Kick-off memo: video door intercom for rented flats

Landlords are renewing the indoor stations of their four-wire entry systems, while cameras, locks and wiring stay. We need a wall-mounted video door intercom with a handset. It chimes when a visitor rings, shows the entrance, and lets the resident talk, open the door, or look out without a call. Plan for 50,000 a year. The aim is a factory cost of 25 euros, not counting the picture module.

**What it must fit**
- The flat picture tube module that the landlords' depots stock: 100 x 199 mm and up to 42 mm deep, 490 g, 12 V, 4 W. Its fixing holes are 56 x 190 mm apart. The picture is 82 x 62 mm, centred 55 mm above the module's middle.
- Flush wall boxes with M4 screws 60 or 83.5 mm apart.
- Six house wires: a 12 V DC pair and four from the door. In some flats they come down the wall in a surface cable 6 mm thick.

**Limits**
- Without its cord, at most 200 mm wide and 240 mm high, and 100 mm off the wall with the handset hung.
- The resident can step back 1 m with the handset. When it is hung, the cord drops no more than 200 mm below the case.
- At most 1.5 kg.

**Use and abuse**
- People steady themselves on it: 120 N down on the case's top edge or on the hung handset, and 80 N outward at the top edge. It must stay on the wall.
- A hand leaning on the screen with 120 N must not reach the tube.
- Buttons work at 3 N or less, and a palm leaning on them does no harm.
- Hanging up ends the call. If the handset is hung badly, the picture still goes off within two minutes.
- Residents set chime volume, brightness and contrast without tools.
- A fitter takes the station off the wall with one screwdriver, without opening it.

## Design

**Where the handset goes**

The module settles most of the layout. It is 199 mm tall, so a handset lying below it, some 55 mm wide, makes 254 mm, over the 240 mm allowed. The handset has to hang beside the screen. I give the monitor side 118 mm and the cradle side 60 mm, which makes a case of 178 x 212 mm.

Depth comes next. The module sits 10.5 mm off the case's back, its glass is at 52.5 mm, and with 6 mm of air, a 2 mm window and a recess 2.5 mm deep for the frame round it, the face lands at 63 mm. The case stands 5 mm off the wall. A 39 mm deep handset laid on a flat face would reach 5 + 63 + 39 = 107 mm, which is too much. So the cradle side is lower, at 48 mm, with two pockets whose floors lie at 42 mm. The handset's seam is then level with the monitor's face and only its 18 mm back stands out: 5 + 63 + 18 = 86 mm. Between the pockets the cradle dips to 41 mm, which leaves 14 mm under the handset's waist for fingers.

For the case I compare folded steel with moulded plastic. The outside is about 125,000 mm², so 1 mm steel weighs 0.98 kg. With the 0.49 kg module that is 1.47 kg before any board, handset or window. ABS 2.4 mm thick weighs about a third of the steel. At 50,000 a year injection moulding also gives me bosses, seats and bearings for no extra pieces, which the cost aim needs. The two case shells are flame-rated ABS because they surround a high-voltage tube. They meet at a flat seam 22 mm from the back, with a lip inside, and the walls have 1.5 degrees of draft.

**Hanging up by feel**

A plain ledge would leave the handset free to tip out. Instead a 16 mm wide tab at the upper pocket's lower edge enters a notch beneath the earpiece. Its back slopes 35 degrees from the vertical, so the handset's weight W pulls the ear face onto the pocket floor with W / tan 35 = 1.4 W, less friction. It comes off up and outward along the same slope.

The call has to end when the ear face lands. A reed switch would have to rely on the receiver's stray field, which can vary from capsule to capsule, or on an extra magnet in the handset, beside a tube whose beam bends in a magnetic field. I use an acetal lever with its nose in the pocket floor, working a plunger switch on the main board. Hung, the lever holds the plunger 2.6 mm down. The contact changes at 1.3 mm, and 0.9 mm of travel is left. Lifted, a spring swings the nose out about 4 mm.

The return spring is 0.35 mm wire with 8 coils, about 0.12 N/mm, squeezed 4 mm: 0.5 N at 10 mm from the pivot. With the switch's 0.2 N at 24 mm, the nose pushes back with (4.8 + 4.8) / 29 = 0.33 N. The handset's shells are about 36,000 mm² of 2.4 mm ABS, or 90 g, so with its capsules it weighs over 1 N and wins. The lever's pins are moulded on and snap into forks of the rear shell, which saves an axle and its assembly.

A badly hung handset would still keep the contact closed, so the picture needs its own timer on the main board, to be set to about a minute.

**Buttons under a leaning palm**

Each cap rests 0.35 mm clear of a tactile switch with 0.25 mm of travel, and stands exactly that 0.6 mm proud of the face. Pressed home it is flush, and a palm then bears on the case. The cap spring gives 0.8 N at the end of the stroke and the switch needs 1.6 N, so a press takes 2.4 N. The button board has a screw on each side of each switch, 28 mm apart. The monitor and unlock caps are the same shape, so one mould runs both colours.

Three 26 mm thumbwheels on the main board's potentiometers stand 1.5 mm out of the left side for volume, brightness and contrast.

**Screen and sound**

The window is 2 mm polycarbonate, chosen for knocks and cut from sheet, on a 4 mm ledge round an 84 x 64 mm opening. With 120 N at its middle it bows roughly 0.156 x 120 x 64² / (2350 x 2³) = 4.1 mm, inside the 6 mm of air. A separate black ABS surround covers its rim. That costs less than painting the shell or moulding it in two colours.

The 40 mm speaker sits behind slots in the cradle's dip, held by a steel strap. Foam rings squeezed by a third seal speaker, receiver and microphone to their sound holes, which matters most in the handset, where a leak would let it howl. The handset is two ABS shells with three screws from the inner face. Its capsules are 138.5 mm apart.

A straight cord that reaches 1 m would hang about half a metre down, so I buy a 2 m coiled one with strain reliefs moulded on.

**On the wall**

Screwing the case straight to the wall box would mean opening it beside the tube, and would put every load on two screws. A bracket pressed from 1 mm galvanised strip goes up first. It has slots for both box spacings, and four more holes for wall plugs, one beside each of four hooks. The case drops onto the hooks, and one screw from below locks it to a tongue.

The outward pull is the hard case. 80 N at the top edge acts 172 mm above the bracket's foot. If the upper hooks take it all at 106 mm, they see 130 N, or 65 N each. Each hook's stem is 6 x 1 mm. With the load up to 6 mm off its middle, the stress is 65 x 6 / 6 + 65 / 6 = 76 MPa, which soft steel bears. A pull at a corner puts about 137 N on one hook, or 160 MPa. DX51D has no guaranteed yield strength, so the strip must become S220GD, with 220 MPa. 120 N down, at most 81 mm out, gives the upper hooks only 120 x 81 / 106 = 92 N.

The bracket's 44 mm hole and a 36 mm port in the case lie in front of the wall box, so wires run straight to six terminals, whose block isn't in the model yet. A duct in the case's back leaves 7 mm over the bracket for a surface cable. Slots low and high behind the module let its 4 W out.

**Putting it together**

Boards are soldered and the wheels pressed on. Main board and module are screwed into the rear shell, then spring, lever and cord grommet go in from above. The front shell takes window and surround from outside; caps, springs, button board, gasket, speaker and strap go in from inside. The harnesses are plugged in and four screws close the case. The handset is closed separately.

**Against the memo**

- Chime, picture, speech, unlocking, looking out without a call: speaker, module, capsules and buttons are drawn; their circuit must still be designed.
- Module and box screws: met, 199 mm in 206 and slots from 60 to 83.5 mm. Six wires: open until the terminal block is drawn. The video level into the module is still to be confirmed on a real one.
- 6 mm surface cable: met, 7 mm clear.
- Size: met, 179.5 x 212 mm over the thumbwheels against 200 x 240, and 86 mm deep against 100.
- Cord: I draw the loop 161 mm below the case. Drop and 1 m reach are to be tested.
- Mass: met by estimate at about 1.2 kg of 1.5 (module 0.49, case 0.32, bracket 0.16, handset shells 0.09, the rest small), to be weighed.
- 120 N on the top edge, 80 N outward: the hooks hold by calculation in S220GD; the shell's floor and the wall plugs are to be tested.
- 120 N on the hung handset: to be tested. Without friction the tab sees 120 / sin 35 = 209 N until the handset's shoulder closes its 0.5 mm gap to the pocket's side. This is the load I trust least, so the tab's root must be worked out first.
- 120 N on the screen: 4.1 mm against 6 mm, but the ledge also gives and has only 3.6 mm under it, so to be tested.
- Button force: met at the cap's middle, 2.4 N against 3; presses at the rim are to be tested.
- Palm on the buttons: to be tested. There is no second stop, so a hard fingertip at a cap's edge still loads the switch. That stays open: the cap needs feet that meet the button board at the end of its stroke.
- Hanging up ends the call: met, the plunger goes 2.6 mm and the contact opens at 1.3.
- Picture off within two minutes: to be tested. The time depends on the timing capacitor's leakage.
- Settings without tools: met, by thumbwheel.
- One screwdriver, case closed: met for the locking screw; the terminal block must be bought with the same cross drive. The price is that the fitter holds the station in one hand while wiring it. If it slips, it can hurt him and break the tube, so before release a strap from the bracket to the rear shell, a piece the model below still lacks, must carry it meanwhile and be tested with a station let go in mid-wiring.
- Cost: not costed; the parts must be priced against the 25 euros before tooling. Moulded-in bearings and seats, one mould for both caps, the cut window and the pressed bracket serve it.

design.py (build123d, millimetres) builds the pieces and their assembly, and ends with product, the parts list, where each made piece names the folder of its shop programs. Its other words: bodies: what moves as one, the first standing still; joins: how the copies of a body hold; joints: a tree, each at 0 in the pose drawn; holds_by: the pair that keeps a setting, or hand, or load; loose: taken away before the rest moves; stops: copies that meet at the end of a range; followers: pushed along until they touch; springs: their two ends; cables: drawn only; order: each copy with the way it comes from, and how far; show: about six seconds of the product at work; stands: false if it is held, hung or bolted down; mounted: what a wall, door or bench holds; slings: cloth or cord fast to two bodies; yearly: how many are made in a year; spec: the ratings, loads, sizes and flows of such a product. Part 1 of 2:

FILE: design.py
"""Wall-mounted video door intercom with a handset.

Pieces are drawn with X to the right, Y up and Z out of the wall; places count from the middle of the case's back.
"""
from functools import cache
from math import asin, copysign, cos, degrees, radians, sin, tan

from build123d import *


# Mouldings
WALL, RIB, ROOT_R, DRAFT, RIB_DRAFT, SHUT_DRAFT, PLAY = 2.4, 1.5, 0.6, 1.5, 0.6, 3, 0.2
LIP_T, LIP_H = 1, 1.5
BOSS_D, PILOT_D, CLEAR_D, HEAD_ROOM_D, TOWER_D, TOWER_FLOOR = 6.2, 2.3, 3.2, 7.2, 10.6, 2  # for ST2.9 tapping screws

# Case
CASE_W, CASE_H, CASE_R, MONITOR_W, FACE_EDGE = 178, 212, 12, 118, 7
SEAM_Z, CRADLE_Z, FACE_Z, BACK_EDGE, CRADLE_EDGE = 22, 48, 63, 3, 4
VENT_W, VENT_L, VENT_PITCH, VENTS, VENT_Y = 2.4, 20, 6, 13, 74
MONITOR_X, CRADLE_X = (CASE_W - MONITOR_W) / 2, -MONITOR_W / 2

SURROUND_W, SURROUND_H, SURROUND_R, SURROUND_Y, SURROUND_RIM = 100, 92, 5, 50, 2
PICTURE_W, PICTURE_H, PICTURE_Y = 82, 62, 55
SURROUND_T, SURROUND_LAND, RECESS_Z, WINDOW_T, WINDOW_R, WINDOW_LAP, LEDGE_W = 3, 1, 60.5, 2, 2, 5, 4
MODULE_W, MODULE_H, MODULE_D, MODULE_Z, FRAME_T, NECK_D, NECK_Z = 100, 182, 42, 10.5, 2, 13, 28
FUNNEL_YS, DRIVER_AT, FLYBACK_AT, MODULE_PLUG = (5, -28), (0, -46), (-28, -64), (-38, -18, 10)
MODULE_HOLES = [(x, y) for x in (-28, 28) for y in (-95, 95)]
WINDOW_W, WINDOW_H, WINDOW_Z = PICTURE_W + 2 * WINDOW_LAP, PICTURE_H + 2 * WINDOW_LAP, RECESS_Z - WINDOW_T

BUTTON_D, BUTTON_X, BUTTON_PITCH, BUTTON_CHAMFER, LAMP_D, LAMP_Y = 15, 65, 24.5, 0.4, 3, -31
CAP_H, CAP_TOP, CAP_EDGE, FLANGE_D, FLANGE_T, STEM_GAP = 8, 2, 0.8, 18, 1.2, 0.35
TACT_BODY, TACT_H, TACT_PLUNGER, TACT_TRAVEL = 3.5, 5, 3.5, 0.25  # 6 x 6 tactile switch
CAP_SPRING_D, CAP_SPRING_COILS, CAP_SPRING_FREE = 5, 6, 11
BOARD_T, KEYS_W, KEYS_H, KEYS_Y, KEYS_SPAN = 1.6, 36, 61, -56, 28  # button board, with a screw on each side of each switch
KEYS_PLUG, LAMP_Z, LAMP_PITCH = (-3, 14), FACE_Z - 4.5, 2.54
BUTTON_YS, STROKE = [LAMP_Y - BUTTON_PITCH, LAMP_Y - 2 * BUTTON_PITCH], STEM_GAP + TACT_TRAVEL
CAP_Z, KEYS_HOLES = FACE_Z + STROKE - CAP_H, [(side * KEYS_SPAN / 2, y - KEYS_Y) for y in BUTTON_YS for side in (-1, 1)]
KEYS_TOP = CAP_Z - STEM_GAP - TACT_H
CAP_SPRING_L = CAP_Z + CAP_H - CAP_TOP - KEYS_TOP - TACT_BODY

# Handset; from a band at the seam, by which it is gripped, its flanks slope to a section of (height over the seam, width, length, corner radius)
HAND_W, HAND_L, HAND_R, HAND_EDGE = 55, 204, 10, 3.5
BACK_H, ARCH_R, CROWN_R, BACK_BAND, FACE_BAND = 18, 1000, 300, 6, 3
EAR_DEPTH, WAIST_DEPTH, SHOULDER_Y, CHIN_Y, HEEL_Y = 21, 8, 51, -50, -84
BACK_SECTION = (BACK_H + 0.5, 47, 189, 23)
FACE_SECTION = (-EAR_DEPTH - 1, 37, 179, HAND_R)
HAND_SCREWS, HAND_JOINT_Z = [(0, -86), (0, 0), (0, 93)], -0.5
RECEIVER_D, RECEIVER_H, RECEIVER_Y, RECEIVER_PORT, EAR_HOLE_PITCH = 28, 8, 70.5, 20, 5
MIC_D, MIC_H, MIC_Y, MIC_FLOOR, MIC_PORT, MOUTH_SLOT_PITCH = 9.7, 4.5, -68, -10, 6.5, 3
SEAT_H, GASKET_T, GASKET_SET = 5, 3, 2  # a capsule's seat and its foam, free and squeezed
MIC_GASKET_T, MIC_GASKET_SET = 1.5, 1
EAR_FLOOR = WALL - EAR_DEPTH
RECEIVER_Z, MIC_Z = EAR_FLOOR + GASKET_SET, MIC_FLOOR + MIC_GASKET_SET
CAPSULES = [(RECEIVER_Y, EAR_FLOOR, RECEIVER_D, RECEIVER_Z + RECEIVER_H, RECEIVER_PORT), (MIC_Y, MIC_FLOOR, MIC_D, MIC_Z + MIC_H, MIC_PORT)]

# Cradle and hook lever; the handset's seam is level with the monitor's face, and the cradle dips under its waist for the fingers
DIP_L = 81
DIP_DEPTH = 7
POCKET_W, POCKET_L, POCKET_Y, POCKET_Z, POCKET_SLOPE = 39, 45, 73, FACE_Z - EAR_DEPTH, 30
TAB_W, TAB_REACH, TAB_Z, LIFT_ANGLE, LIFT_WAY = 16, 3.5, 2.5, 35, 80
PIVOT_Y, PIVOT_Z, PIVOT_D, HUB_D, HUB_L, FORK_T, LEVER_T = 91, 25, 2.6, 4, 10, 2.2, 3
FORK_W, FORK_RISE, FORK_TAPER, FORK_MOUTH, FORK_NECK, BARB_RISE = 5.8, 3.2, 10, 3.6, 1.8, 1.1  # the pins snap through the necks
SPRING_ARM, SWITCH_ARM, NOSE_ARMS, TAIL_ARM, SWING = 10, 24, (15, 31.5), 9, 8  # from the pivot, with the tail on its other side
SPRING_D, SPRING_WIRE, SPRING_COILS, SPRING_L, SPRING_FREE = 5.5, 0.35, 8, 12, 16
SWITCH_H, SWITCH_TRAVEL, SWITCH_SPARE = 6.5, 3.5, 0.9  # spare: the plunger's travel left under the hung handset
HAND_Z, DIP_Z, LEVER_UNDER, FORK_SPAN = POCKET_Z + EAR_DEPTH, CRADLE_Z - DIP_DEPTH, PIVOT_Z - LEVER_T, HUB_L + FORK_T
TAB_Y = SHOULDER_Y - TAB_Z * tan(radians(POCKET_SLOPE))
STOP_Z, OVERSWING = PIVOT_Z - TAIL_ARM * sin(radians(SWING)) - LEVER_T * cos(radians(SWING)), degrees(asin(SWITCH_SPARE / SWITCH_ARM))
SPRING_AT, SPRING_Z, SWITCH_AT = (CRADLE_X, PIVOT_Y - SPRING_ARM), LEVER_UNDER - SPRING_L, (CRADLE_X, PIVOT_Y - SWITCH_ARM)

# Chime speaker
SPEAKER_D, SPEAKER_H, SPEAKER_PORT, SOUND_SLOTS, SOUND_PITCH = 40, 8.5, 33, 6, 4.5
STRAP_W, STRAP_L, STRAP_SPAN, PLATE_R = 9, 63, 54, 2
STRAP_Z = DIP_Z - WALL - GASKET_SET - SPEAKER_H
STRAP_SCREWS = [(CRADLE_X, side * STRAP_SPAN / 2) for side in (-1, 1)]

# Case screws, in pairs about the middle: x, y, height of the joint, faces over the lower and the upper one
SCREW_PAIRS = (-73, 85, 32, POCKET_Z, POCKET_Z), (77, 94, 45, FACE_Z, RECESS_Z)
CASE_SCREWS = [(x, side * y, z, face) for x, y, z, *faces in SCREW_PAIRS for side, face in zip((-1, 1), faces)]

# Main board and thumbwheels
MAIN_W, MAIN_H, MAIN_X, MAIN_Z = 56, 148, -56, 12.5
PORT_X, PORT_Y, PORT_W = -24, -8, 36  # the terminals' port, straight in front of the wall box
DUCT_X, DUCT_W, DUCT_DEPTH = -19, 12, 3  # from the port to the top edge, for a surface cable of up to 6.5
TERMINALS, TERMINAL_PITCH, TERMINAL_SPAN = (-35, PORT_Y), 5, 46  # a screw at each end of the block bears the installer's push
MAIN_SPAN, MAIN_REST = (46, 136), (-25, 5)
MAIN_HOLES = [*[(u * MAIN_SPAN[0] / 2, v * MAIN_SPAN[1] / 2) for u in (-1, 1) for v in (-1, 1)],
              *[(MAIN_SPAN[0] / 2, PORT_Y + side * TERMINAL_SPAN / 2) for side in (-1, 1)]]
PLUG_H, PLUG_PITCH = 6, 2.5  # XH headers
HEADERS = {"module": (-34, -42.5), "keys": (-34, -56.5), "handset": (-72, -44), "speaker": (-34, 34)}
WHEEL_D, WHEEL_T, WHEEL_X, WHEEL_Y, WHEEL_PITCH, WHEEL_NOTCHES = 26, 3, -77.5, 43.5, 29, 32
POT_BODY, POT_H, SHAFT_D, SHAFT_FLAT, FLAT_L = (12, 9.7, 6.8), 15, 6, 4.5, 6  # 9 mm potentiometer
LUG_HOLE, LUG_SPAN = 2.2, 8.8  # for its two mounting lugs
CRUSH_R, CRUSH = 0.3, 0.1  # each rib in a wheel's bore stands so far into the shaft
WHEELS = {name: (WHEEL_X, WHEEL_Y - k * WHEEL_PITCH) for k, name in enumerate(("volume", "brightness", "contrast"))}
MAIN_TOP = MAIN_Z + BOARD_T
WHEEL_Z = MAIN_TOP + POT_H - FLAT_L

# Wall bracket
SHEET_T, BEND_R, STANDOFF = 1, 1, 5
BRACKET_W, BRACKET_H, BRACKET_Y, CABLE_HOLE = 160, 116, PORT_Y, 44
BOX_SPANS, BOX_SLOT = (60, 83.5), 4.5  # M4 screws of 60 and 83.5 mm flush wall boxes
HOOK_YS, HOOK_L, HOOK_H, PAD_T = (-46, 40), 6, 7.5, 3
PLUG_SCREWS = [(side * (BRACKET_W / 2 - 8), y) for side in (-1, 1) for y in HOOK_YS]  # in wall plugs, one beside each hook
TONGUE_W, TONGUE_H, TONGUE_X, TONGUE_Y, RETAINER_Z, RETAINER_HOLE = 60, 9.5, -35, -102.5, 5, 3.8  # for the retaining screw
HOOK_GAP = PAD_T + 2 * PLAY

# Coiled cord
CORD_D = 3.5
COIL_D, CORD_Y, SLEEVE_D, SLEEVE_L = 13.5, -33, 8, 17
GROOVE_D, BUSH_NECK, BUSH_FLANGE = 5.4, 5.8, 3  # the shells squeeze each strain relief's neck against turning
GROMMET_L, CORD_INSIDE = 1.5, 7
COIL_PITCH, COIL_SAG = 4.8, 3.8  # pitch at the foot of the loop, and what the loop's weight adds at its top
COIL_PATH = [(-105, -72, SEAM_Z), (-106, -137, 24), (-106, -201, 28), (-99, -246, 33),
             (-78, -260, 38), (-58, -241, 45), (-52, -194, 55), (-52, -137, HAND_Z)]
CORD_ENDS = [(CORD_INSIDE - CASE_W / 2, CORD_Y, SEAM_Z), (CRADLE_X, CORD_INSIDE - HAND_L / 2, HAND_Z)]
MOUNT_H = COIL_D / 2 - min(y for _, y, _ in COIL_PATH)


def block(w, h, r, z0, z1, angle=RIB_DRAFT, edge=0):
    """A rounded rectangle at z0 that narrows by its draft toward z1, where its edge may be rounded."""
    plane = Plane((0, 0, z0), x_dir=(1, 0, 0), z_dir=(0, 0, z1 - z0))
    with BuildPart() as p:
        with BuildSketch(plane):
            RectangleRounded(w, h, r) if r else Rectangle(w, h)
        extrude(amount=abs(z1 - z0))
        if angle:
            draft(p.faces() - p.faces().filter_by(Plane.XY), plane, angle)
        if edge:
            fillet(p.edges().group_by(Axis.Z)[-1 if z1 > z0 else 0], edge)
    return p.part


def turned(*outline):
    """An outline of (radius, z), revolved about Z."""
    with BuildPart() as p:
        with BuildSketch(Plane.XZ):
            Polygon(*outline, align=None)
        revolve()
    return p.part


def post(d, z0, z1, angle=RIB_DRAFT):
    """A circle at z0 that narrows by its draft toward z1."""
    return turned((0, z0), (d / 2, z0), (d / 2 - abs(z1 - z0) * tan(radians(angle)), z1), (0, z1))


def boss(d, z0, z1):
    """A post that grows out of a wall at z0 with a fillet."""
    with BuildPart() as p:
        add(post(d, z0, z1))
        add(post(d + 2.5 * ROOT_R, z0, z0 + copysign(ROOT_R, z0 - z1)))
        fillet(p.edges().sort_by_distance((d / 2, 0, z0))[0], ROOT_R)
    return p.part


def ring(outer, inner, t):
    with BuildPart() as p:
        with BuildSketch():
            Circle(outer / 2)
            Circle(inner / 2, mode=Mode.SUBTRACT)
        extrude(amount=t)
    return p.part


def lip(w, h, r, z, play=0):
    """The locating lip along a seam; with play, the rebate that takes it."""
    with BuildPart() as p:
        with BuildSketch(Plane.XY.offset(z)):
            for inset, mode in ((WALL - LIP_T - play, Mode.ADD), (WALL + 5 * play, Mode.SUBTRACT)):
                RectangleRounded(w - 2 * inset, h - 2 * inset, r - inset, mode=mode)
        extrude(amount=LIP_H + play)
    return p.part


def tab_slope(y, floor):
    """The point at y on the slope by which the handset hangs."""
    return y, floor + TAB_Z + (y - TAB_Y) * tan(radians(LIFT_ANGLE))


def shut_off(floor, z, width, below):
    """The opening through which a mould's core, coming from z, forms that slope."""
    foot, tip = tab_slope(TAB_Y - 0.6, floor), tab_slope(TAB_Y + TAB_REACH + PLAY, floor)
    lean = abs(z - tip[1]) * tan(radians(SHUT_DRAFT))
    with BuildPart() as p:
        with BuildSketch(Plane.YZ):
            Polygon((TAB_Y - below, foot[1]), foot, tip, (tip[0] + lean, z), (TAB_Y - below - lean, z), align=None)
        extrude(amount=width / 2 + lean, both=True)
        draft(p.faces().filter_by(Plane.YZ), Plane.XY.offset(z), copysign(SHUT_DRAFT, floor - z))
    return p.part


@cache
def front_form(inset=0):
    """The front shell's outer form; with an inset, the room inside it."""
    height, corner, deck = CASE_H - 2 * inset, CASE_R - inset, CRADLE_Z - inset
    with BuildPart() as pocket:
        grow = 2 * inset * tan(radians(45 - POCKET_SLOPE / 2))
        add(block(POCKET_W + grow, POCKET_L + grow, 0, POCKET_Z - inset, deck, -POCKET_SLOPE))
        fillet(pocket.edges().group_by(Axis.Z)[1], HAND_EDGE + inset)
        fillet(pocket.edges().group_by(Axis.Z)[0], 2 + inset)
    steps = [(-DIP_L / 2, CRADLE_Z), (DIP_DEPTH - DIP_L / 2, DIP_Z), (DIP_L / 2 - DIP_DEPTH, DIP_Z), (DIP_L / 2, CRADLE_Z)]
    with BuildPart() as p:
        # Cradle, with its dip and pockets, and the monitor beside it
        with BuildSketch(Plane.YZ) as side:
            Polygon((-CASE_H, 0), (-CASE_H, CRADLE_Z), *steps, (CASE_H, CRADLE_Z), (CASE_H, 0), align=None)
            fillet(side.vertices().sort_by_distance((0, DIP_Z))[:4], CRADLE_EDGE + 1)
            if inset:
                offset(amount=-inset)
        extrude(amount=CASE_W, both=True)
        add(block(CASE_W - 2 * inset, height, corner, SEAM_Z, FACE_Z, DRAFT), mode=Mode.INTERSECT)
        flanks = p.faces().filter_by_position(Axis.Z, SEAM_Z, DIP_Z - CRADLE_EDGE)
        fillet(flanks.edges().filter_by_position(Axis.Z, DIP_Z - CRADLE_EDGE, FACE_Z), CRADLE_EDGE - inset)
        split(bisect_by=Plane.YZ, keep=Keep.BOTTOM)
        with Locations((CRADLE_X, POCKET_Y), (CRADLE_X, -POCKET_Y)):
            add(pocket.part, mode=Mode.SUBTRACT)
        fillet([e for top in p.faces().sort_by(Axis.Z)[-2:] for e in top.inner_wires().edges()], 3 - inset)
        with Locations((MONITOR_X, 0)):
            add(block(MONITOR_W - 2 * inset, height, corner, SEAM_Z, FACE_Z - inset, DRAFT, FACE_EDGE - inset))
        # Recess for the surround, and in it a deeper one for the window
        grow = PLAY + inset
        for y, w, h, r, z in ((SURROUND_Y, SURROUND_W, SURROUND_H, SURROUND_R, RECESS_Z), (PICTURE_Y, WINDOW_W, WINDOW_H, WINDOW_R, WINDOW_Z)):
            with Locations((MONITOR_X, y)):
                add(block(w + 2 * grow, h + 2 * grow, r + grow, z - inset, FACE_Z, -DRAFT), mode=Mode.SUBTRACT)
    return p.part


def tab_window():
    return Pos(CRADLE_X) * shut_off(POCKET_Z, SEAM_Z, TAB_W + 0.6, 4)


def wheel_notches():  # their edges also keep the wheels on their shafts
    return [Pos(-CASE_W / 2, y) * block(4 * WALL, WHEEL_D - 4, 0, SEAM_Z, WHEEL_Z + WHEEL_T + 1, SHUT_DRAFT) for _, y in WHEELS.values()]


def make_front_shell():
    inside, deck, floor = FACE_Z - WALL, DIP_Z - WALL, POCKET_Z - WALL
    bosses = [*CASE_SCREWS, *[(BUTTON_X + x, KEYS_Y + y, KEYS_TOP, FACE_Z) for x, y in KEYS_HOLES],
              *[(x, y, STRAP_Z, DIP_Z) for x, y in STRAP_SCREWS]]
    with BuildPart() as p:
        add(front_form())
        add(front_form(WALL), mode=Mode.SUBTRACT)
        add(lip(CASE_W, CASE_H, CASE_R, SEAM_Z, PLAY), mode=Mode.SUBTRACT)
        # Screen opening inside the window's ledge, button guides and lamp hole
        with Locations((MONITOR_X, PICTURE_Y)):
            add(block(WINDOW_W - 2 * LEDGE_W, WINDOW_H - 2 * LEDGE_W, WINDOW_R, WINDOW_Z - WALL, WINDOW_Z), mode=Mode.SUBTRACT)
        with Locations([(BUTTON_X, y) for y in BUTTON_YS]):
            add(post(FLANGE_D, inside, CAP_Z + FLANGE_T))
            add(post(BUTTON_D + 2 * PLAY, FACE_Z, CAP_Z, -RIB_DRAFT), mode=Mode.SUBTRACT)
        chamfer(p.edges().group_by(Axis.Z)[-1].filter_by(lambda e: e.is_closed), BUTTON_CHAMFER)
        with Locations((BUTTON_X, LAMP_Y)):
            add(post(LAMP_D + PLAY, FACE_Z, inside, 0), mode=Mode.SUBTRACT)
        # Tab on which the handset hangs
        with BuildSketch(Plane.YZ.offset(CRADLE_X)):
            tip = TAB_Y + TAB_REACH
            Polygon(tab_slope(TAB_Y - 1, POCKET_Z), tab_slope(tip, POCKET_Z), (tip, CRADLE_Z), (TAB_Y - 5, CRADLE_Z), align=None)
        extrude(amount=TAB_W / 2, both=True)
        fillet(p.edges().filter_by(Axis.Z).sort_by_distance((CRADLE_X, tip, CRADLE_Z))[:2], 2)
        add(tab_window(), mode=Mode.SUBTRACT)
        # Slot for the hook lever, flared inside to lead its nose in, and keepers over its hub
        with Locations((CRADLE_X, PIVOT_Y - sum(NOSE_ARMS) / 2)):
            add(block(LEVER_T + 1.4, NOSE_ARMS[1] - NOSE_ARMS[0] + 2, 0.6, POCKET_Z, floor, -15), mode=Mode.SUBTRACT)
        with Locations((CRADLE_X, PIVOT_Y)), GridLocations((LEVER_T + HUB_L) / 2, 0, 2, 1):
            add(block(RIB, 7, 0, floor, PIVOT_Z + HUB_D / 2 + 2 * PLAY))
        # Speaker seat and sound slots
        with Locations((CRADLE_X, 0)):
            add(boss(SPEAKER_D + 2 * (PLAY + RIB), deck, deck - SEAT_H))
            add(post(SPEAKER_D + 2 * PLAY, deck, deck - SEAT_H, -RIB_DRAFT), mode=Mode.SUBTRACT)
        with BuildSketch(Plane.XY.offset(deck)), Locations((CRADLE_X, 0)), GridLocations(0, SOUND_PITCH, 1, SOUND_SLOTS):
            SlotOverall(22, 1.8)
        extrude(amount=WALL, mode=Mode.SUBTRACT)
        # Screw bosses, and notches for the thumbwheels and the cord
        for x, y, z, face in bosses:
            with Locations((x, y)):
                add(boss(BOSS_D, face - WALL, z))
                add(post(PILOT_D, z, face - 0.75 * WALL), mode=Mode.SUBTRACT)
        add(wheel_notches(), mode=Mode.SUBTRACT)
        with BuildSketch(Plane.YZ.offset(-CASE_W / 2)), Locations((CORD_Y, SEAM_Z)):
            Circle(GROOVE_D / 2)
        extrude(amount=2 * WALL, mode=Mode.SUBTRACT)
    return p.part


def rear_form(inset=0):
    """The rear shell's outer form; with an inset, the room inside it."""
    with BuildPart() as p:
        add(block(CASE_W - 2 * inset, CASE_H - 2 * inset, CASE_R - inset, SEAM_Z, inset, DRAFT, BACK_EDGE - inset))
        niche = TONGUE_W + 4  # for the bracket's tongue
        with Locations((TONGUE_X, TONGUE_Y - niche / 2)):
            add(block(niche + 2 * inset, niche + 2 * inset, 1 + inset, TONGUE_H + 1 + inset, 0, -RIB_DRAFT), mode=Mode.SUBTRACT)
        with Locations((DUCT_X, PORT_Y + CASE_H / 2)):
            add(block(DUCT_W + 2 * inset, CASE_H + 2 * inset, 0, DUCT_DEPTH + inset, 0, -SHUT_DRAFT), mode=Mode.SUBTRACT)
    return p.part


def retainer_hole(start=0):
    """The retaining screw's pilot hole, from start below the case."""
    return Location((TONGUE_X, TONGUE_Y, RETAINER_Z), (-90, 0, 0)) * post(PILOT_D, -start, 9.5, 0)


def fork():
    """A snap-in bearing for the hook lever, with a mouth that leads the pin in. Its window parts it into two barbed prongs."""
    top = PIVOT_Z + FORK_RISE
    with BuildPart() as p:
        with BuildSketch(Plane.YZ), Locations((0, WALL)):
            Trapezoid(FORK_W + 2 * (top - WALL) * tan(radians(FORK_TAPER)), top - WALL, 90 - FORK_TAPER, align=(Align.CENTER, Align.MIN))
        extrude(amount=FORK_T / 2, both=True)
        draft(p.faces().filter_by(Plane.YZ), Plane.XY.offset(WALL), RIB_DRAFT)
        with BuildSketch(Plane.YZ):
            gap = [(FORK_NECK, PIVOT_Z), (FORK_NECK, PIVOT_Z + FORK_RISE / 2), (FORK_MOUTH, top)]
            Polygon(*[(side * w / 2, z) for side in (1, -1) for w, z in gap[::side]], align=None)
        extrude(amount=FORK_T, both=True, mode=Mode.SUBTRACT)
    return p.part


def fork_windows():
    """The openings through which the mould's cavity forms the underside of the forks' barbs."""
    lean = 2 * PIVOT_Z * tan(radians(SHUT_DRAFT))
    window = block(FORK_T + lean, PIVOT_D + PLAY + lean, 0, 0, PIVOT_Z + BARB_RISE, SHUT_DRAFT)
    return [Pos(CRADLE_X + side * FORK_SPAN / 2, PIVOT_Y) * window for side in (-1, 1)]

def make_rear_shell():
    with BuildPart() as p:
        add(rear_form())
        add(rear_form(WALL), mode=Mode.SUBTRACT)
        add(lip(CASE_W, CASE_H, CASE_R, SEAM_Z))
        # Notches for the thumbwheels and the cord
        add(wheel_notches(), mode=Mode.SUBTRACT)
        with BuildSketch(Plane.YZ.offset(-CASE_W / 2)):
            SlotCenterPoint((CORD_Y, SEAM_Z + LIP_H), (CORD_Y, SEAM_Z), GROOVE_D)
        extrude(amount=2 * WALL, mode=Mode.SUBTRACT)
        # Towers for the case screws, each tied to the wall by a rib
        for x, y, z, _ in CASE_SCREWS:
            rim = copysign(CASE_H / 2 - WALL, y)
            add(Pos(x, (y + rim) / 2) * block(RIB, abs(rim - y), 0, WALL, SEAM_Z - 5))
            with Locations((x, y)):
                add(boss(TOWER_D, WALL, z))
                add(post(HEAD_ROOM_D, 0, z - TOWER_FLOOR), mode=Mode.SUBTRACT)
                add(post(CLEAR_D + PLAY, z - TOWER_FLOOR, z, 0), mode=Mode.SUBTRACT)
        # Pads under the bracket's hooks
        with Locations([(0, y) for y in HOOK_YS]), GridLocations(BRACKET_W - SHEET_T, 0, 2, 1):
            add(block(16, 30, 0, WALL, PAD_T, 45))
        # Bosses for the main board and, with ribs, for the tube module; a rest under the board beside the thumbwheels
        with Locations((MONITOR_X, 0)), Locations(MODULE_HOLES), PolarLocations(0, 2, angular_range=180):
            add(block(18, RIB, 0, WALL, MODULE_Z - 3))
        for centre, holes, z in ((MAIN_X, MAIN_HOLES, MAIN_Z), (MONITOR_X, MODULE_HOLES, MODULE_Z)):
            with Locations((centre, 0)), Locations(holes):
                add(boss(BOSS_D, WALL, z))
                add(post(PILOT_D, z, WALL), mode=Mode.SUBTRACT)
        with Locations((MAIN_X, 0)), Locations(MAIN_REST):
            add(boss(WALL, WALL, MAIN_Z))
        # Forks for the hook lever, a rib that backs its hub and stops its tail, and its spring's seat
        with Locations((CRADLE_X, PIVOT_Y)):
            add(block(LEVER_T, RIB + PLAY, 0, WALL, LEVER_UNDER - PLAY))
            with GridLocations(FORK_SPAN, 0, 2, 1):
                add(fork())
        add(fork_windows(), mode=Mode.SUBTRACT)
        rim = (CASE_H - WALL) / 2
        add(Pos(CRADLE_X, (PIVOT_Y + rim) / 2) * block(RIB, rim - PIVOT_Y, 0, WALL, STOP_Z))
        with Locations(SPRING_AT), PolarLocations(0, 2, angular_range=180):
            add(block(SPRING_D + 2, RIB, 0, WALL, SPRING_Z))
            add(block(SPRING_D - 1.2, 1.1, 0, SPRING_Z, SPRING_Z + 3))
        # Terminal port, vents and slots for the bracket's hooks
        with Locations((PORT_X, PORT_Y)):
            add(block(PORT_W, PORT_W, 2, 0, DUCT_DEPTH + WALL, -DRAFT), mode=Mode.SUBTRACT)
        with BuildSketch():
            with Locations((MONITOR_X, 0)), GridLocations(VENT_PITCH, 2 * VENT_Y, VENTS, 2):
                SlotOverall(VENT_L, VENT_W, rotation=90)
            with Locations([(0, y) for y in HOOK_YS]), GridLocations(BRACKET_W - SHEET_T, 0, 2, 1):
                Rectangle(SHEET_T + 1.4, 2 * HOOK_L + 1, align=(Align.CENTER, Align.MAX))
        extrude(amount=PAD_T, mode=Mode.SUBTRACT)
        # Boss for the retaining screw
        with Locations((TONGUE_X, TONGUE_Y + 6)):
            add(block(BOSS_D, 10, 1, WALL, RETAINER_Z + BOSS_D / 2, DRAFT, 0.8))
        add(retainer_hole(), mode=Mode.SUBTRACT)
    return p.part


def make_surround():
    with BuildPart() as p:
        add(block(SURROUND_W, SURROUND_H, SURROUND_R, 0, SURROUND_T, DRAFT, 0.6))
        with BuildSketch(Plane.XY.offset(SURROUND_T)):
            RectangleRounded(SURROUND_W - 2 * SURROUND_RIM, SURROUND_H - 2 * SURROUND_RIM, SURROUND_R - SURROUND_RIM)
        for z, size in ((SURROUND_LAND, PLAY), (0, 0)):
            with BuildSketch(Plane.XY.offset(z)), Locations((0, PICTURE_Y - SURROUND_Y)):
                RectangleRounded(PICTURE_W + size, PICTURE_H + size, 1)
        loft(ruled=True, mode=Mode.SUBTRACT)
    return p.part


def make_window():  # its rim is held between the shell's ledge and the surround
    with BuildPart() as p:
        with BuildSketch():
            RectangleRounded(WINDOW_W, WINDOW_H, WINDOW_R)
        extrude(amount=WINDOW_T)
    return p.part


def make_button():
    with BuildPart() as p:
        add(post(BUTTON_D, 0, CAP_H))
        fillet(p.edges().sort_by(Axis.Z)[-1], CAP_EDGE)
        add(post(FLANGE_D, 0, FLANGE_T))  # flange, hollow and cross-shaped stem
        add(post(BUTTON_D - 3, 0, CAP_H - CAP_TOP, DRAFT), mode=Mode.SUBTRACT)
        fillet(p.faces().filter_by(Plane.XY).sort_by(Axis.Z)[-2].edges(), ROOT_R)
        with PolarLocations(0, 2, angular_range=180):
            add(block(TACT_PLUNGER, 1.1, 0, CAP_H - CAP_TOP, 0))
    return p.part


def make_button_spring():
    return ring(CAP_SPRING_D, CAP_SPRING_D - 2 * SPRING_WIRE, CAP_SPRING_L)


def hull(band_h, section, inset):
    """A handset shell's flanks: a drafted band at the seam, blended into a slope up to the section."""
    height, *tip = section
    side, lean = copysign(1, height), 2 * band_h * tan(radians(DRAFT))
    band = side * (band_h - inset / 4)
    with BuildPart() as p:
        for z, w, length, r in ((0, HAND_W, HAND_L, HAND_R), (band, HAND_W - lean, HAND_L - lean, HAND_R), (height - side * inset / 4, *tip)):
            with BuildSketch(Plane.XY.offset(z)):
                RectangleRounded(w - 2 * inset, length - 2 * inset, r - inset)
        loft(ruled=True)
        fillet(p.edges().filter_by_position(Axis.Z, band - 0.1, band + 0.1), HAND_EDGE - inset)
    return p.part


@cache
def back_form(inset=0):
    """The handset's back, arched along its length and crowned across it; with an inset, the room inside it."""
    with BuildPart() as p:
        with BuildSketch(Plane.XZ):
            with Locations((0, BACK_H - 2 * ARCH_R + CROWN_R)):
                Circle(CROWN_R - inset)
        revolve(axis=Axis((0, 0, BACK_H - ARCH_R), (1, 0, 0)))
        add(hull(BACK_BAND, BACK_SECTION, inset), mode=Mode.INTERSECT)
        fillet(p.faces().sort_by(Axis.Z)[-1].edges(), HAND_EDGE - inset)
    return p.part


@cache
def face_form(inset=0):
    """The handset's face with ear, waist and a mouthpiece that slopes toward the lips; with an inset, the room inside it."""
    neck = SHOULDER_Y - (EAR_DEPTH - WAIST_DEPTH) * tan(radians(POCKET_SLOPE))
    bends = [((HEEL_Y, -EAR_DEPTH), 8), ((CHIN_Y, -WAIST_DEPTH), 50), ((neck, -WAIST_DEPTH), 5), ((SHOULDER_Y, -EAR_DEPTH), 4.5)]
    with BuildPart() as p:
        with BuildSketch(Plane.YZ) as side:
            Polygon((-HAND_L, -EAR_DEPTH), *[point for point, _ in bends], (HAND_L, -EAR_DEPTH), (HAND_L, BACK_H), (-HAND_L, BACK_H), align=None)
            for point, r in bends:
                fillet(side.vertices().sort_by_distance(point)[0], r)
            if inset:
                offset(amount=-inset)
        extrude(amount=HAND_W, both=True)
        add(hull(FACE_BAND, FACE_SECTION, inset), mode=Mode.INTERSECT)
        flanks = p.faces().filter_by(GeomType.BSPLINE)
        sole = (p.faces() - flanks).sort_by(Axis.Z)[:-1].edges()
        fillet([e for e in flanks.edges() if e in sole], HAND_EDGE - inset)
    return p.part


def hanging_notch():  # under the earpiece, for the cradle's tab
    return shut_off(-EAR_DEPTH, 0, TAB_W + 3, 7)


def screw_well():
    return post(HEAD_ROOM_D, -EAR_DEPTH, HAND_JOINT_Z - TOWER_FLOOR)


def make_handset_back():
    with BuildPart() as p:
        add(back_form())
        add(back_form(WALL), mode=Mode.SUBTRACT)
        add(lip(HAND_W, HAND_L, HAND_R, 0, PLAY), mode=Mode.SUBTRACT)
        with BuildSketch(Plane.XZ.offset(HAND_L / 2)):
            Circle(GROOVE_D / 2)
        extrude(amount=2 * WALL, both=True, mode=Mode.SUBTRACT)
        # Screw bosses, and crosses that press the capsules onto their gaskets
        for x, y in HAND_SCREWS:
            crest = BACK_H - y ** 2 / (2 * ARCH_R)
            with Locations((x, y)):
                add(post(BOSS_D, crest - WALL / 2, HAND_JOINT_Z))
                add(post(PILOT_D, HAND_JOINT_Z, crest - WALL), mode=Mode.SUBTRACT)
        for y, _, _, top, _ in CAPSULES:
            with Locations((0, y)), PolarLocations(0, 2, angular_range=180):
                add(block(8, 1.7, 0, BACK_H - 4, top))
    return p.part


def make_handset_face():
    with BuildPart() as seats:
        for y, floor, d, _, port in CAPSULES:
            with Locations((0, y)):
                add(post(d + 2 * (PLAY + RIB), -EAR_DEPTH, floor + SEAT_H))
                add(post(d + 2 * PLAY, floor, floor + SEAT_H, -RIB_DRAFT), mode=Mode.SUBTRACT)
                add(post(port, floor, -EAR_DEPTH), mode=Mode.SUBTRACT)
        with Locations(HAND_SCREWS):
            add(post(TOWER_D, -EAR_DEPTH, HAND_JOINT_Z))
        add(face_form(WALL), mode=Mode.INTERSECT)
    with BuildPart() as p:
        add(face_form())
        add(face_form(WALL), mode=Mode.SUBTRACT)
        add(lip(HAND_W, HAND_L, HAND_R, 0))
        add(hanging_notch(), mode=Mode.SUBTRACT)
        with BuildSketch(Plane.XZ.offset(HAND_L / 2)):
            SlotCenterPoint((0, LIP_H), (0, 0), GROOVE_D)
        extrude(amount=2 * WALL, both=True, mode=Mode.SUBTRACT)
        # Seats for the capsules and the sunk screws
        add(seats.part)
        with Locations(HAND_SCREWS):
            add(screw_well(), mode=Mode.SUBTRACT)
            add(post(CLEAR_D + PLAY, -WAIST_DEPTH, 0, 0), mode=Mode.SUBTRACT)
        # Sound holes
        with BuildSketch(Plane.XY.offset(MIC_FLOOR)):
            with Locations((0, RECEIVER_Y)), GridLocations(EAR_HOLE_PITCH, EAR_HOLE_PITCH, 3, 3):
                Circle(1)
            with Locations((0, MIC_Y)), GridLocations(0, MOUTH_SLOT_PITCH, 1, 2):
                SlotOverall(5.4, 1.8)
        extrude(amount=-EAR_DEPTH, mode=Mode.SUBTRACT)
    return p.part


def make_hook_lever():
    nose, far = POCKET_Z - PIVOT_Z, NOSE_ARMS[1]
    with BuildPart() as p:
        with BuildSketch() as blade:
            Polygon((-far, -LEVER_T), (TAIL_ARM, -LEVER_T), (TAIL_ARM, 0), (0, 0), (5 - far, nose), (-far, nose), align=None)
            fillet(blade.vertices().group_by(Axis.Y)[-1], 2)
            Circle(LEVER_T)
            with Locations((-SPRING_ARM, -LEVER_T)):
                RectangleRounded(LEVER_T, 5, 1)  # spigot in the spring
        extrude(amount=LEVER_T / 2, both=True)
        with Locations(Rot(0, 0, 0), Rot(180, 0, 0)):
            add(post(HUB_D, LEVER_T / 2, HUB_L / 2))
            add(post(PIVOT_D, HUB_L / 2, HUB_L / 2 + FORK_T + 0.4, 0))
    return p.part


def make_spring():
    return ring(SPRING_D, SPRING_D - 2 * SPRING_WIRE, SPRING_L)


def flatted_shaft(play=0):
    """A potentiometer's 6 mm D shaft."""
    with BuildPart() as p:
        add(post(SHAFT_D + play, 0, FLAT_L, 0))
        split(bisect_by=Plane.YZ.offset(SHAFT_FLAT - (SHAFT_D - play) / 2), keep=Keep.BOTTOM)
    return p.part


def make_thumbwheel():
    with BuildPart() as p:
        with BuildSketch():
            Circle(WHEEL_D / 2)
            with PolarLocations(WHEEL_D / 2 + 0.3, WHEEL_NOTCHES, 180 / WHEEL_NOTCHES):
                Circle(0.75, mode=Mode.SUBTRACT)
        extrude(amount=WHEEL_T)
        add(post(WHEEL_D - 5, WHEEL_T, 1.8, 10), mode=Mode.SUBTRACT)
        add(post(SHAFT_D + 3.4, 0, FLAT_L))
        add(flatted_shaft(PLAY / 2), mode=Mode.SUBTRACT)
        # Crush ribs round the bore and on its flat
        with BuildSketch():
            with PolarLocations(SHAFT_D / 2 + CRUSH_R - CRUSH, 4):
                Circle(CRUSH_R)
            with Locations((SHAFT_FLAT - SHAFT_D / 2 + CRUSH_R - CRUSH, 0)):
                Circle(CRUSH_R)
        extrude(amount=FLAT_L / 2)
    return p.part


def hook_outline(y):
    """A bracket hook as (y, z, corner radius): its finger leads in over the rear shell's floor."""
    return [(y - HOOK_L, 0, 0.5), (y - HOOK_L, HOOK_H, 1.5), (y + HOOK_L, HOOK_H, 1),
            (y + HOOK_L, HOOK_GAP + 1, 0.5), (y + HOOK_L / 2, HOOK_GAP, 1), (y, HOOK_GAP, 0), (y, 0, 0)]


def make_wall_bracket():
    foot, top, web = BRACKET_Y - BRACKET_H / 2, BRACKET_Y + BRACKET_H / 2, SHEET_T - STANDOFF
    with BuildPart() as p:
        # Channel
        with BuildSketch(Plane.XZ.offset(-top)):
            RectangleRounded(BRACKET_W, 2 * STANDOFF, BEND_R + SHEET_T)
            offset(amount=-SHEET_T, mode=Mode.SUBTRACT)
            split(bisect_by=Plane.XZ)
        extrude(amount=BRACKET_H)
        # Hooks on both flanges
        for y in HOOK_YS:
            with BuildSketch(Plane.YZ.offset(-BRACKET_W / 2), Plane.YZ.offset(BRACKET_W / 2 - SHEET_T)) as hook:
                Polygon((y, -1), *[c[:2] for c in hook_outline(y)[::-1]], (y - HOOK_L - 2, 0), align=None)
                for u, v, r in hook_outline(y)[:-2]:
                    fillet(hook.vertices().sort_by_distance((u, v))[0], r)
            extrude(amount=SHEET_T)
        # Tongue for the retaining screw
        with BuildSketch(Plane.YZ.offset(TONGUE_X)) as tongue:
            Polygon((foot, -STANDOFF), (foot, web), (TONGUE_Y, web), (TONGUE_Y, TONGUE_H),
                    (TONGUE_Y - SHEET_T, TONGUE_H), (TONGUE_Y - SHEET_T, -STANDOFF), align=None)
            fillet(tongue.vertices().sort_by_distance((TONGUE_Y - SHEET_T, -STANDOFF))[0], BEND_R + SHEET_T)
            fillet(tongue.vertices().sort_by_distance((TONGUE_Y, web))[0], BEND_R)
        extrude(amount=TONGUE_W / 2, both=True)
        fillet(p.edges().filter_by(Axis.Y).group_by(Axis.Z)[-1], PLATE_R)
        fillet(p.edges().filter_by(Axis.Z).sort_by_distance((TONGUE_X, foot, web))[:2], PLATE_R)
        with BuildSketch(Plane.XZ.offset(-TONGUE_Y)), Locations((TONGUE_X, RETAINER_Z)):
            Circle(RETAINER_HOLE / 2)
        extrude(amount=SHEET_T, mode=Mode.SUBTRACT)
        # Cable hole, wall box slots and holes for the plug screws
        with BuildSketch(Plane.XY.offset(-STANDOFF)):
            with Locations((PORT_X, PORT_Y)):
                Circle(CABLE_HOLE / 2)
                with PolarLocations(sum(BOX_SPANS) / 4, 4):
                    SlotCenterToCenter((BOX_SPANS[1] - BOX_SPANS[0]) / 2, BOX_SLOT)
            with Locations(PLUG_SCREWS):
                Circle(BOX_SLOT / 2)
        extrude(amount=SHEET_T, mode=Mode.SUBTRACT)
    return p.part


def plate(w, h, t, holes):
    """A flat rounded plate with clearance holes for screws."""
    with BuildPart() as p:
        with BuildSketch():
            RectangleRounded(w, h, PLATE_R)
            with Locations(holes):
                Circle(CLEAR_D / 2, mode=Mode.SUBTRACT)
        extrude(amount=t)
    return p.part


def make_speaker_strap():
    return plate(STRAP_W, STRAP_L, SHEET_T, [(0, y) for _, y in STRAP_SCREWS])


def make_main_board():
    with BuildPart() as p:
        add(plate(MAIN_W, MAIN_H, BOARD_T, MAIN_HOLES))
        with Locations([(x - MAIN_X, y) for x, y in WHEELS.values()]), GridLocations(0, LUG_SPAN, 1, 2):
            Hole(LUG_HOLE / 2)
    return p.part


def make_button_board():
    with BuildPart() as p:
        add(plate(KEYS_W, KEYS_H, BOARD_T, KEYS_HOLES))
        with Locations((0, LAMP_Y - KEYS_Y)), GridLocations(LAMP_PITCH, 0, 2, 1):
            Hole(0.45)
    return p.part


def make_receiver_gasket():
    return ring(RECEIVER_D, RECEIVER_PORT, GASKET_T)


def make_microphone_gasket():
    return ring(MIC_D, MIC_PORT, MIC_GASKET_T)


def make_speaker_gasket():
    return ring(SPEAKER_D, SPEAKER_PORT, GASKET_T)


# Bought parts

def make_tube_frame():
    with BuildPart() as p:
        with BuildSketch(), Locations(MODULE_HOLES):
            Rectangle(10, 9)
            Circle(CLEAR_D / 2, mode=Mode.SUBTRACT)
        extrude(amount=FRAME_T)
        add(block(MODULE_W, MODULE_H, 14, 0, 30, 0))
        add(block(MODULE_W - 2 * FRAME_T, MODULE_H - 2 * FRAME_T, 12, FRAME_T, MODULE_D, 0), mode=Mode.SUBTRACT)
        with Locations((0, -MODULE_H / 2)):
            add(block(MODULE_W, MODULE_H, 0, 7, MODULE_D, 0), mode=Mode.SUBTRACT)
    return p.part


def make_picture_tube():  # behind the flat viewing panel: curved screen panel, funnel and neck
    width, top, (seal, throat) = MODULE_W - 2 * FRAME_T, MODULE_H / 2 - 1, FUNNEL_YS
    with BuildPart() as p:
        with BuildSketch(Plane.YZ):
            with BuildLine():
                panel = Polyline((seal, 12), (seal, MODULE_D), (top, MODULE_D), (top, 36))
                SagittaArc(panel @ 1, panel @ 0, 6)
            make_face()
        extrude(amount=width / 2, both=True)
        add(block(width, 2 * top, 8, 0, MODULE_D, 0), mode=Mode.INTERSECT)
        with BuildSketch(Plane.XZ.offset(-throat)) as mouth, Locations((0, NECK_Z)):
            Rectangle(18, 16)
        loft([p.faces().sort_by(Axis.Y)[0], mouth.sketch.face()])
        with Locations(Location((0, throat, NECK_Z), (90, 0, 0))):
            add(post(NECK_D, 0, 55, 0))
    return p.part


def make_yoke():
    return turned((NECK_D / 2, 0), (14, 0), (14, 8), (10, 22), (NECK_D / 2, 22))


def make_tube_driver():  # with its flyback transformer and header
    with BuildPart() as p:
        with Locations(DRIVER_AT):
            add(block(90, 76, 8, FRAME_T, FRAME_T + BOARD_T, 0))
        with Locations(FLYBACK_AT):
            add(block(22, 26, 4, FRAME_T, 26, 0))
        with Locations(MODULE_PLUG[:2]):
            add(block(6, 12.5, 0, FRAME_T, MODULE_PLUG[2], 0))
    return p.part

def make_speaker():
    r = SPEAKER_D / 2
    return turned((0, 2), (SPEAKER_PORT / 2, 0), (r, 0), (r, 2.5), (9, 5), (9, SPEAKER_H), (0, SPEAKER_H))


def make_receiver():
    return turned((0, 0), (RECEIVER_D / 2, 0), (RECEIVER_D / 2, 5), (8, 5), (8, RECEIVER_H), (0, RECEIVER_H))


def make_microphone():
    return post(MIC_D, 0, MIC_H, 0)


def housing(w, length, h, bore):
    """The fixed part of a switch or potentiometer, without its solder pins"""
    with BuildPart() as p:
        add(block(w, length, 0.4, 0, h, 0))
        add(post(bore + 0.1, 1, h, 0), mode=Mode.SUBTRACT)
    return p.part


def make_pot_shaft():
    with BuildPart() as p:
        add(flatted_shaft())
        add(post(SHAFT_D, MAIN_TOP + 1 - WHEEL_Z, 0, 0))
    return p.part


def make_lamp():
    with BuildPart() as p:
        add(post(LAMP_D, 0, 5.2, 0))
        fillet(p.edges().sort_by(Axis.Z)[-1], 1.4)
        add(post(3.8, 0, 1, 0))
        with GridLocations(LAMP_PITCH, 0, 2, 1):
            add(block(0.5, 0.5, 0, 0, KEYS_TOP - BOARD_T - 1 - LAMP_Z, 0))
    return p.part


def cord_bush(length, tip_d, groove):
    """A strain relief moulded onto the cord: a flange inside the shell, a groove for its wall and a taper outside."""
    bore, r, neck = CORD_D / 2, SLEEVE_D / 2, BUSH_NECK / 2
    return turned((bore, -groove - BUSH_FLANGE), (r, -groove - BUSH_FLANGE), (r, -groove), (neck, -groove), (neck, 0),
                  (r, 0), (r, length / 4), (tip_d / 2, length), (bore, length))


def make_coiled_cord():
    loop, points, run = Spline(COIL_PATH), [], 0
    box = loop.bounding_box()
    while run < loop.length:  # six points a turn; the turns open toward the top of the loop
        centre, ahead = loop @ (run / loop.length), loop % (run / loop.length)
        spoke = ahead.cross(Vector(0, 0, 1)).normalized().rotate(Axis((0, 0, 0), ahead), 60 * len(points))
        points.append(centre + spoke * (COIL_D - CORD_D) / 2)
        run += (COIL_PITCH + COIL_SAG * ((centre.Y - box.min.Y) / box.size.Y) ** 2) / 6
    turns, rise = len(points) // 6, Vector(0, 10, 0)
    case, handset = Vector(CORD_ENDS[0]) - (CORD_INSIDE + GROMMET_L, 0, 0), Vector(CORD_ENDS[1]) - (0, CORD_INSIDE + SLEEVE_L, 0)
    coil = Spline(points[:6 * turns - 2])
    lead_in = Bezier(case, case - (8, 0, 0), coil @ 0 - coil % 0 * 5 + rise, coil @ 0 - coil % 0 * 5, coil @ 0)
    lead_out = Bezier(coil @ 1, coil @ 1 + coil % 1 * 6, handset - rise, handset)
    way = [Line(CORD_ENDS[0], case), lead_in, *[coil.trim(k / turns, (k + 1) / turns) for k in range(turns)], lead_out, Line(handset, CORD_ENDS[1])]
    with BuildPart() as p:
        with BuildSketch(way[0] ^ 0):
            Circle(CORD_D / 2)
        sweep(path=Wire(way))
    return p.part


def pan_screw(d, length, head_d, head_h):
    with BuildPart() as p:
        add(post(head_d, 0, head_h, 0))
        fillet(p.edges().sort_by(Axis.Z)[-1], head_h / 2)
        add(post(d, -length, 0, 0))
        with PolarLocations(0, 2, angular_range=180):
            add(block(d, d / 4, 0, head_h, head_h / 2, 0), mode=Mode.SUBTRACT)
    return p.part


# On the wall

FLIP, UP, DOWN, OUT, IN, RIGHT, LEFT = (180, 0, 0), (0, 0, 1), (0, 0, -1), (0, -1, 0), (0, 1, 0), (1, 0, 0), (-1, 0, 0)
LIFT = (0, -sin(radians(LIFT_ANGLE)), cos(radians(LIFT_ANGLE)))


def on_case(x=0, y=0, z=0, turn=(0, 0, 0)):
    return Location((0, 0, MOUNT_H), (90, 0, 0)) * Location((x, y, z), turn)


def on_handset(x=0, y=0, z=0, turn=(0, 0, 0)):
    return on_case(CRADLE_X + x, y, HAND_Z + z, turn)


def at(x, y, z):
    return on_case(x, y, z).position


if __name__ == "__main__":
    button, wheel, screw = make_button(), make_thumbwheel(), pan_screw(2.9, 9.5, 5.5, 2.4)
    tact, plunger = housing(6, 6, TACT_BODY, TACT_PLUNGER), post(TACT_PLUNGER, 1 + TACT_TRAVEL, TACT_H, 0)
    pot, shaft, wall_screw = housing(*POT_BODY, SHAFT_D), make_pot_shaft(), pan_screw(4, 20, 8, 3.1)
    assembly = Compound(children=[
        on_case() * make_front_shell(),  # Front shell-1
        on_case() * make_rear_shell(),  # Rear shell-1
        on_case() * make_wall_bracket(),  # Wall bracket-1
        on_case(MONITOR_X, SURROUND_Y, RECESS_Z) * make_surround(),  # Surround-1
        on_case(MONITOR_X, PICTURE_Y, WINDOW_Z) * make_window(),  # Window-1
        on_case(MONITOR_X, 0, MODULE_Z) * make_tube_frame(),  # Tube frame-1
        on_case(MONITOR_X, 0, MODULE_Z) * make_picture_tube(),
        on_case(MONITOR_X, FUNNEL_YS[1], MODULE_Z + NECK_Z, (90, 0, 0)) * make_yoke(),  # Yoke-1
        on_case(MONITOR_X, 0, MODULE_Z) * make_tube_driver(),  # Tube driver-1
        on_case(BUTTON_X, BUTTON_YS[0], CAP_Z) * button,  # Monitor button-1
        on_case(BUTTON_X, BUTTON_YS[1], CAP_Z) * button,  # Unlock button-1
        *[on_case(BUTTON_X, y, KEYS_TOP + TACT_BODY) * make_button_spring() for y in BUTTON_YS],  # Button spring
        on_case(BUTTON_X, KEYS_Y, KEYS_TOP - BOARD_T) * make_button_board(),  # Button board-1
        *[on_case(BUTTON_X, y, KEYS_TOP) * tact for y in BUTTON_YS],  # Tactile switch
        *[on_case(BUTTON_X, y, KEYS_TOP) * plunger for y in BUTTON_YS],  # Tactile plunger
        on_case(BUTTON_X, LAMP_Y, LAMP_Z) * make_lamp(),  # LED-1
        on_case(MAIN_X, 0, MAIN_Z) * make_main_board(),  # Main board-1
        *[on_case(x, y, MAIN_TOP) * pot for x, y in WHEELS.values()],  # Potentiometer
        *[on_case(x, y, WHEEL_Z) * shaft for x, y in WHEELS.values()],  # Potentiometer shaft
        *[on_case(x, y, WHEEL_Z) * wheel for x, y in WHEELS.values()],  # Thumbwheel
        on_case(*SWITCH_AT, MAIN_TOP) * housing(6, 4, SWITCH_H, 2.4),  # Hook switch-1
        on_case(*SWITCH_AT, MAIN_TOP) * post(2.4, 1 + SWITCH_SPARE, LEVER_UNDER - MAIN_TOP, 0),  # Hook plunger-1
        on_case(CRADLE_X, PIVOT_Y, PIVOT_Z, (90, 90, 0)) * make_hook_lever(),  # Hook lever-1
        on_case(*SPRING_AT, SPRING_Z) * make_spring(),  # Spring-1
        on_case(CRADLE_X, 0, DIP_Z - WALL, FLIP) * make_speaker_gasket(),  # Speaker gasket-1
        on_case(CRADLE_X, 0, STRAP_Z + SPEAKER_H, FLIP) * make_speaker(),  # Speaker-1
        on_case(CRADLE_X, 0, STRAP_Z, FLIP) * make_speaker_strap(),  # Speaker strap-1
        on_case(-CASE_W / 2, CORD_Y, SEAM_Z, (0, -90, 0)) * cord_bush(GROMMET_L, 6, WALL + PLAY),  # Cord grommet-1
        on_case() * make_coiled_cord(),  # Coiled cord-1
        on_handset() * make_handset_back(),  # Handset back-1
        on_handset() * make_handset_face(),  # Handset face-1
        on_handset(0, RECEIVER_Y, EAR_FLOOR) * make_receiver_gasket(),  # Receiver gasket-1
        on_handset(0, RECEIVER_Y, RECEIVER_Z) * make_receiver(),  # Receiver-1
        on_handset(0, MIC_Y, MIC_FLOOR) * make_microphone_gasket(),  # Microphone gasket-1
        on_handset(0, MIC_Y, MIC_Z) * make_microphone(),  # Microphone-1
        on_handset(0, -HAND_L / 2, 0, (90, 0, 0)) * cord_bush(SLEEVE_L, 4.6, WALL + 1.3),  # Cord sleeve-1
        *[on_handset(x, y, HAND_JOINT_Z - TOWER_FLOOR, FLIP) * screw for x, y in HAND_SCREWS],  # Handset screw
        *[on_case(x, y, z - TOWER_FLOOR, FLIP) * screw for x, y, z, _ in CASE_SCREWS],  # Case screw
        *[on_case(MAIN_X + x, y, MAIN_TOP) * screw for x, y in MAIN_HOLES],  # Main board screw
        *[on_case(MONITOR_X + x, y, MODULE_Z + FRAME_T) * screw for x, y in MODULE_HOLES],  # Module screw
        *[on_case(BUTTON_X + x, KEYS_Y + y, KEYS_TOP - BOARD_T, FLIP) * screw for x, y in KEYS_HOLES],  # Button board screw
        *[on_case(x, y, STRAP_Z - SHEET_T, FLIP) * screw for x, y in STRAP_SCREWS],  # Strap screw
        on_case(TONGUE_X, TONGUE_Y - SHEET_T, RETAINER_Z, (90, 0, 0)) * screw,  # Retaining screw-1
        *[on_case(PORT_X + side * BOX_SPANS[0] / 2, PORT_Y, SHEET_T - STANDOFF) * wall_screw for side in (-1, 1)],  # Wall screw
        *[on_case(x, y, SHEET_T - STANDOFF) * pan_screw(3.9, 32, 7.4, 3.2) for x, y in PLUG_SCREWS],  # Plug screw
    ])


def copies(name, count):
    return [f"{name}-{k + 1}" for k in range(count)]


def put(names, way, travel=70):
    return {"put": names, "from": way, "travel": travel}


def cable(d, colour, body, *way):
    return {"d": d, "finish": f"{colour} plastic", "through": [[body, at(*point), heading] for point, heading in way]}


def plug(name, along=0):
    """Where a wire leaves a header of the main board."""
    x, y = HEADERS[name]
    return (x, y + along, MAIN_TOP + PLUG_H), OUT


def house_wire(k, colour):
    """A supply or door wire, straight through the bracket and the port to terminal k, counted from the middle. Its slack goes back into the wall box."""
    x, y = TERMINALS[0], TERMINALS[1] + k * TERMINAL_PITCH
    return cable(1.5, colour, "case", ((DUCT_X, PORT_Y + 2 * k, -STANDOFF), OUT), ((x + 7, y, MAIN_Z - 4), LEFT), ((x, y, MAIN_Z - 4), LEFT))


PAIR, CORES = {-1: "red", 1: "black"}, {-1.5: "red", -0.5: "black", 0.5: "yellow", 1.5: "white"}
CREAM, TAN, TAPPING = "#d2b88c plastic", "#8c6a38", {"bought": "TAPPING 2.9x9.5"}
MODULE = "4-inch flat CRT display module 12 V 4 W, with video and brightness inputs"
TACT = "tactile switch 6 x 6 x 5, 1.6 N, 12 V 50 mA"
HOOK_SWITCH = "plunger detector switch, pins 6.5 apart, normally closed, opens at 1.3 of 3.5 mm travel, spring return 0.2 N, 12 V 0.1 A"
POT = "rotary potentiometer 9 mm, 1k, 280 degrees, 6 mm D shaft, 15 mm high"
CORD = "coiled four-core handset cord, 2 m, with moulded-on strain-relief grommets"
MODULE_PARTS = ["Tube frame-1", "Picture tube-1", "Yoke-1", "Tube driver-1"]
WALL_SCREWS = [*copies("Wall screw", 2), *copies("Plug screw", 4)]
BUTTONS = {"monitor": "Monitor button-1", "unlock": "Unlock button-1"}

product = {
    "name": "Video door intercom with handset",
    "yearly": 50000,
    "pieces": {
        "Front shell": {"folder": "front_shell", "material": "ABS V0", "finish": CREAM},
        "Rear shell": {"folder": "rear_shell", "material": "ABS V0", "finish": CREAM},
        "Wall bracket": {"folder": "wall_bracket", "material": "galvanised steel DX51D", "finish": "zinc steel"},
        "Surround": {"folder": "surround", "material": "ABS", "finish": "#111111 plastic"},
        "Window": {"folder": "window", "material": "PC", "finish": "#34364e clear"},
        "Monitor button": {"folder": "button", "material": "ABS", "finish": "#d6c5a6 plastic"},
        "Unlock button": {"folder": "button", "material": "ABS", "finish": "#520a16 plastic"},
        "Button board": {"folder": "button_board", "material": "FR4", "finish": "green plastic"},
        "Main board": {"folder": "main_board", "material": "FR4", "finish": "green plastic"},
        "Thumbwheel": {"folder": "thumbwheel", "material": "ABS", "finish": CREAM},
        "Hook lever": {"folder": "hook_lever", "material": "acetal (POM)", "finish": "white plastic"},
        "Spring": {"folder": "spring", "material": "stainless steel 304", "finish": "stainless steel"},
        "Button spring": {"folder": "button_spring", "material": "stainless steel 304", "finish": "stainless steel"},
        "Speaker strap": {"folder": "speaker_strap", "material": "galvanised steel DX51D", "finish": "zinc steel"},
        "Handset back": {"folder": "handset_back", "material": "ABS", "finish": CREAM},
        "Handset face": {"folder": "handset_face", "material": "ABS", "finish": CREAM},
        "Receiver gasket": {"folder": "receiver_gasket", "material": "foam", "finish": "black foam"},
        "Microphone gasket": {"folder": "microphone_gasket", "material": "foam", "finish": "black foam"},
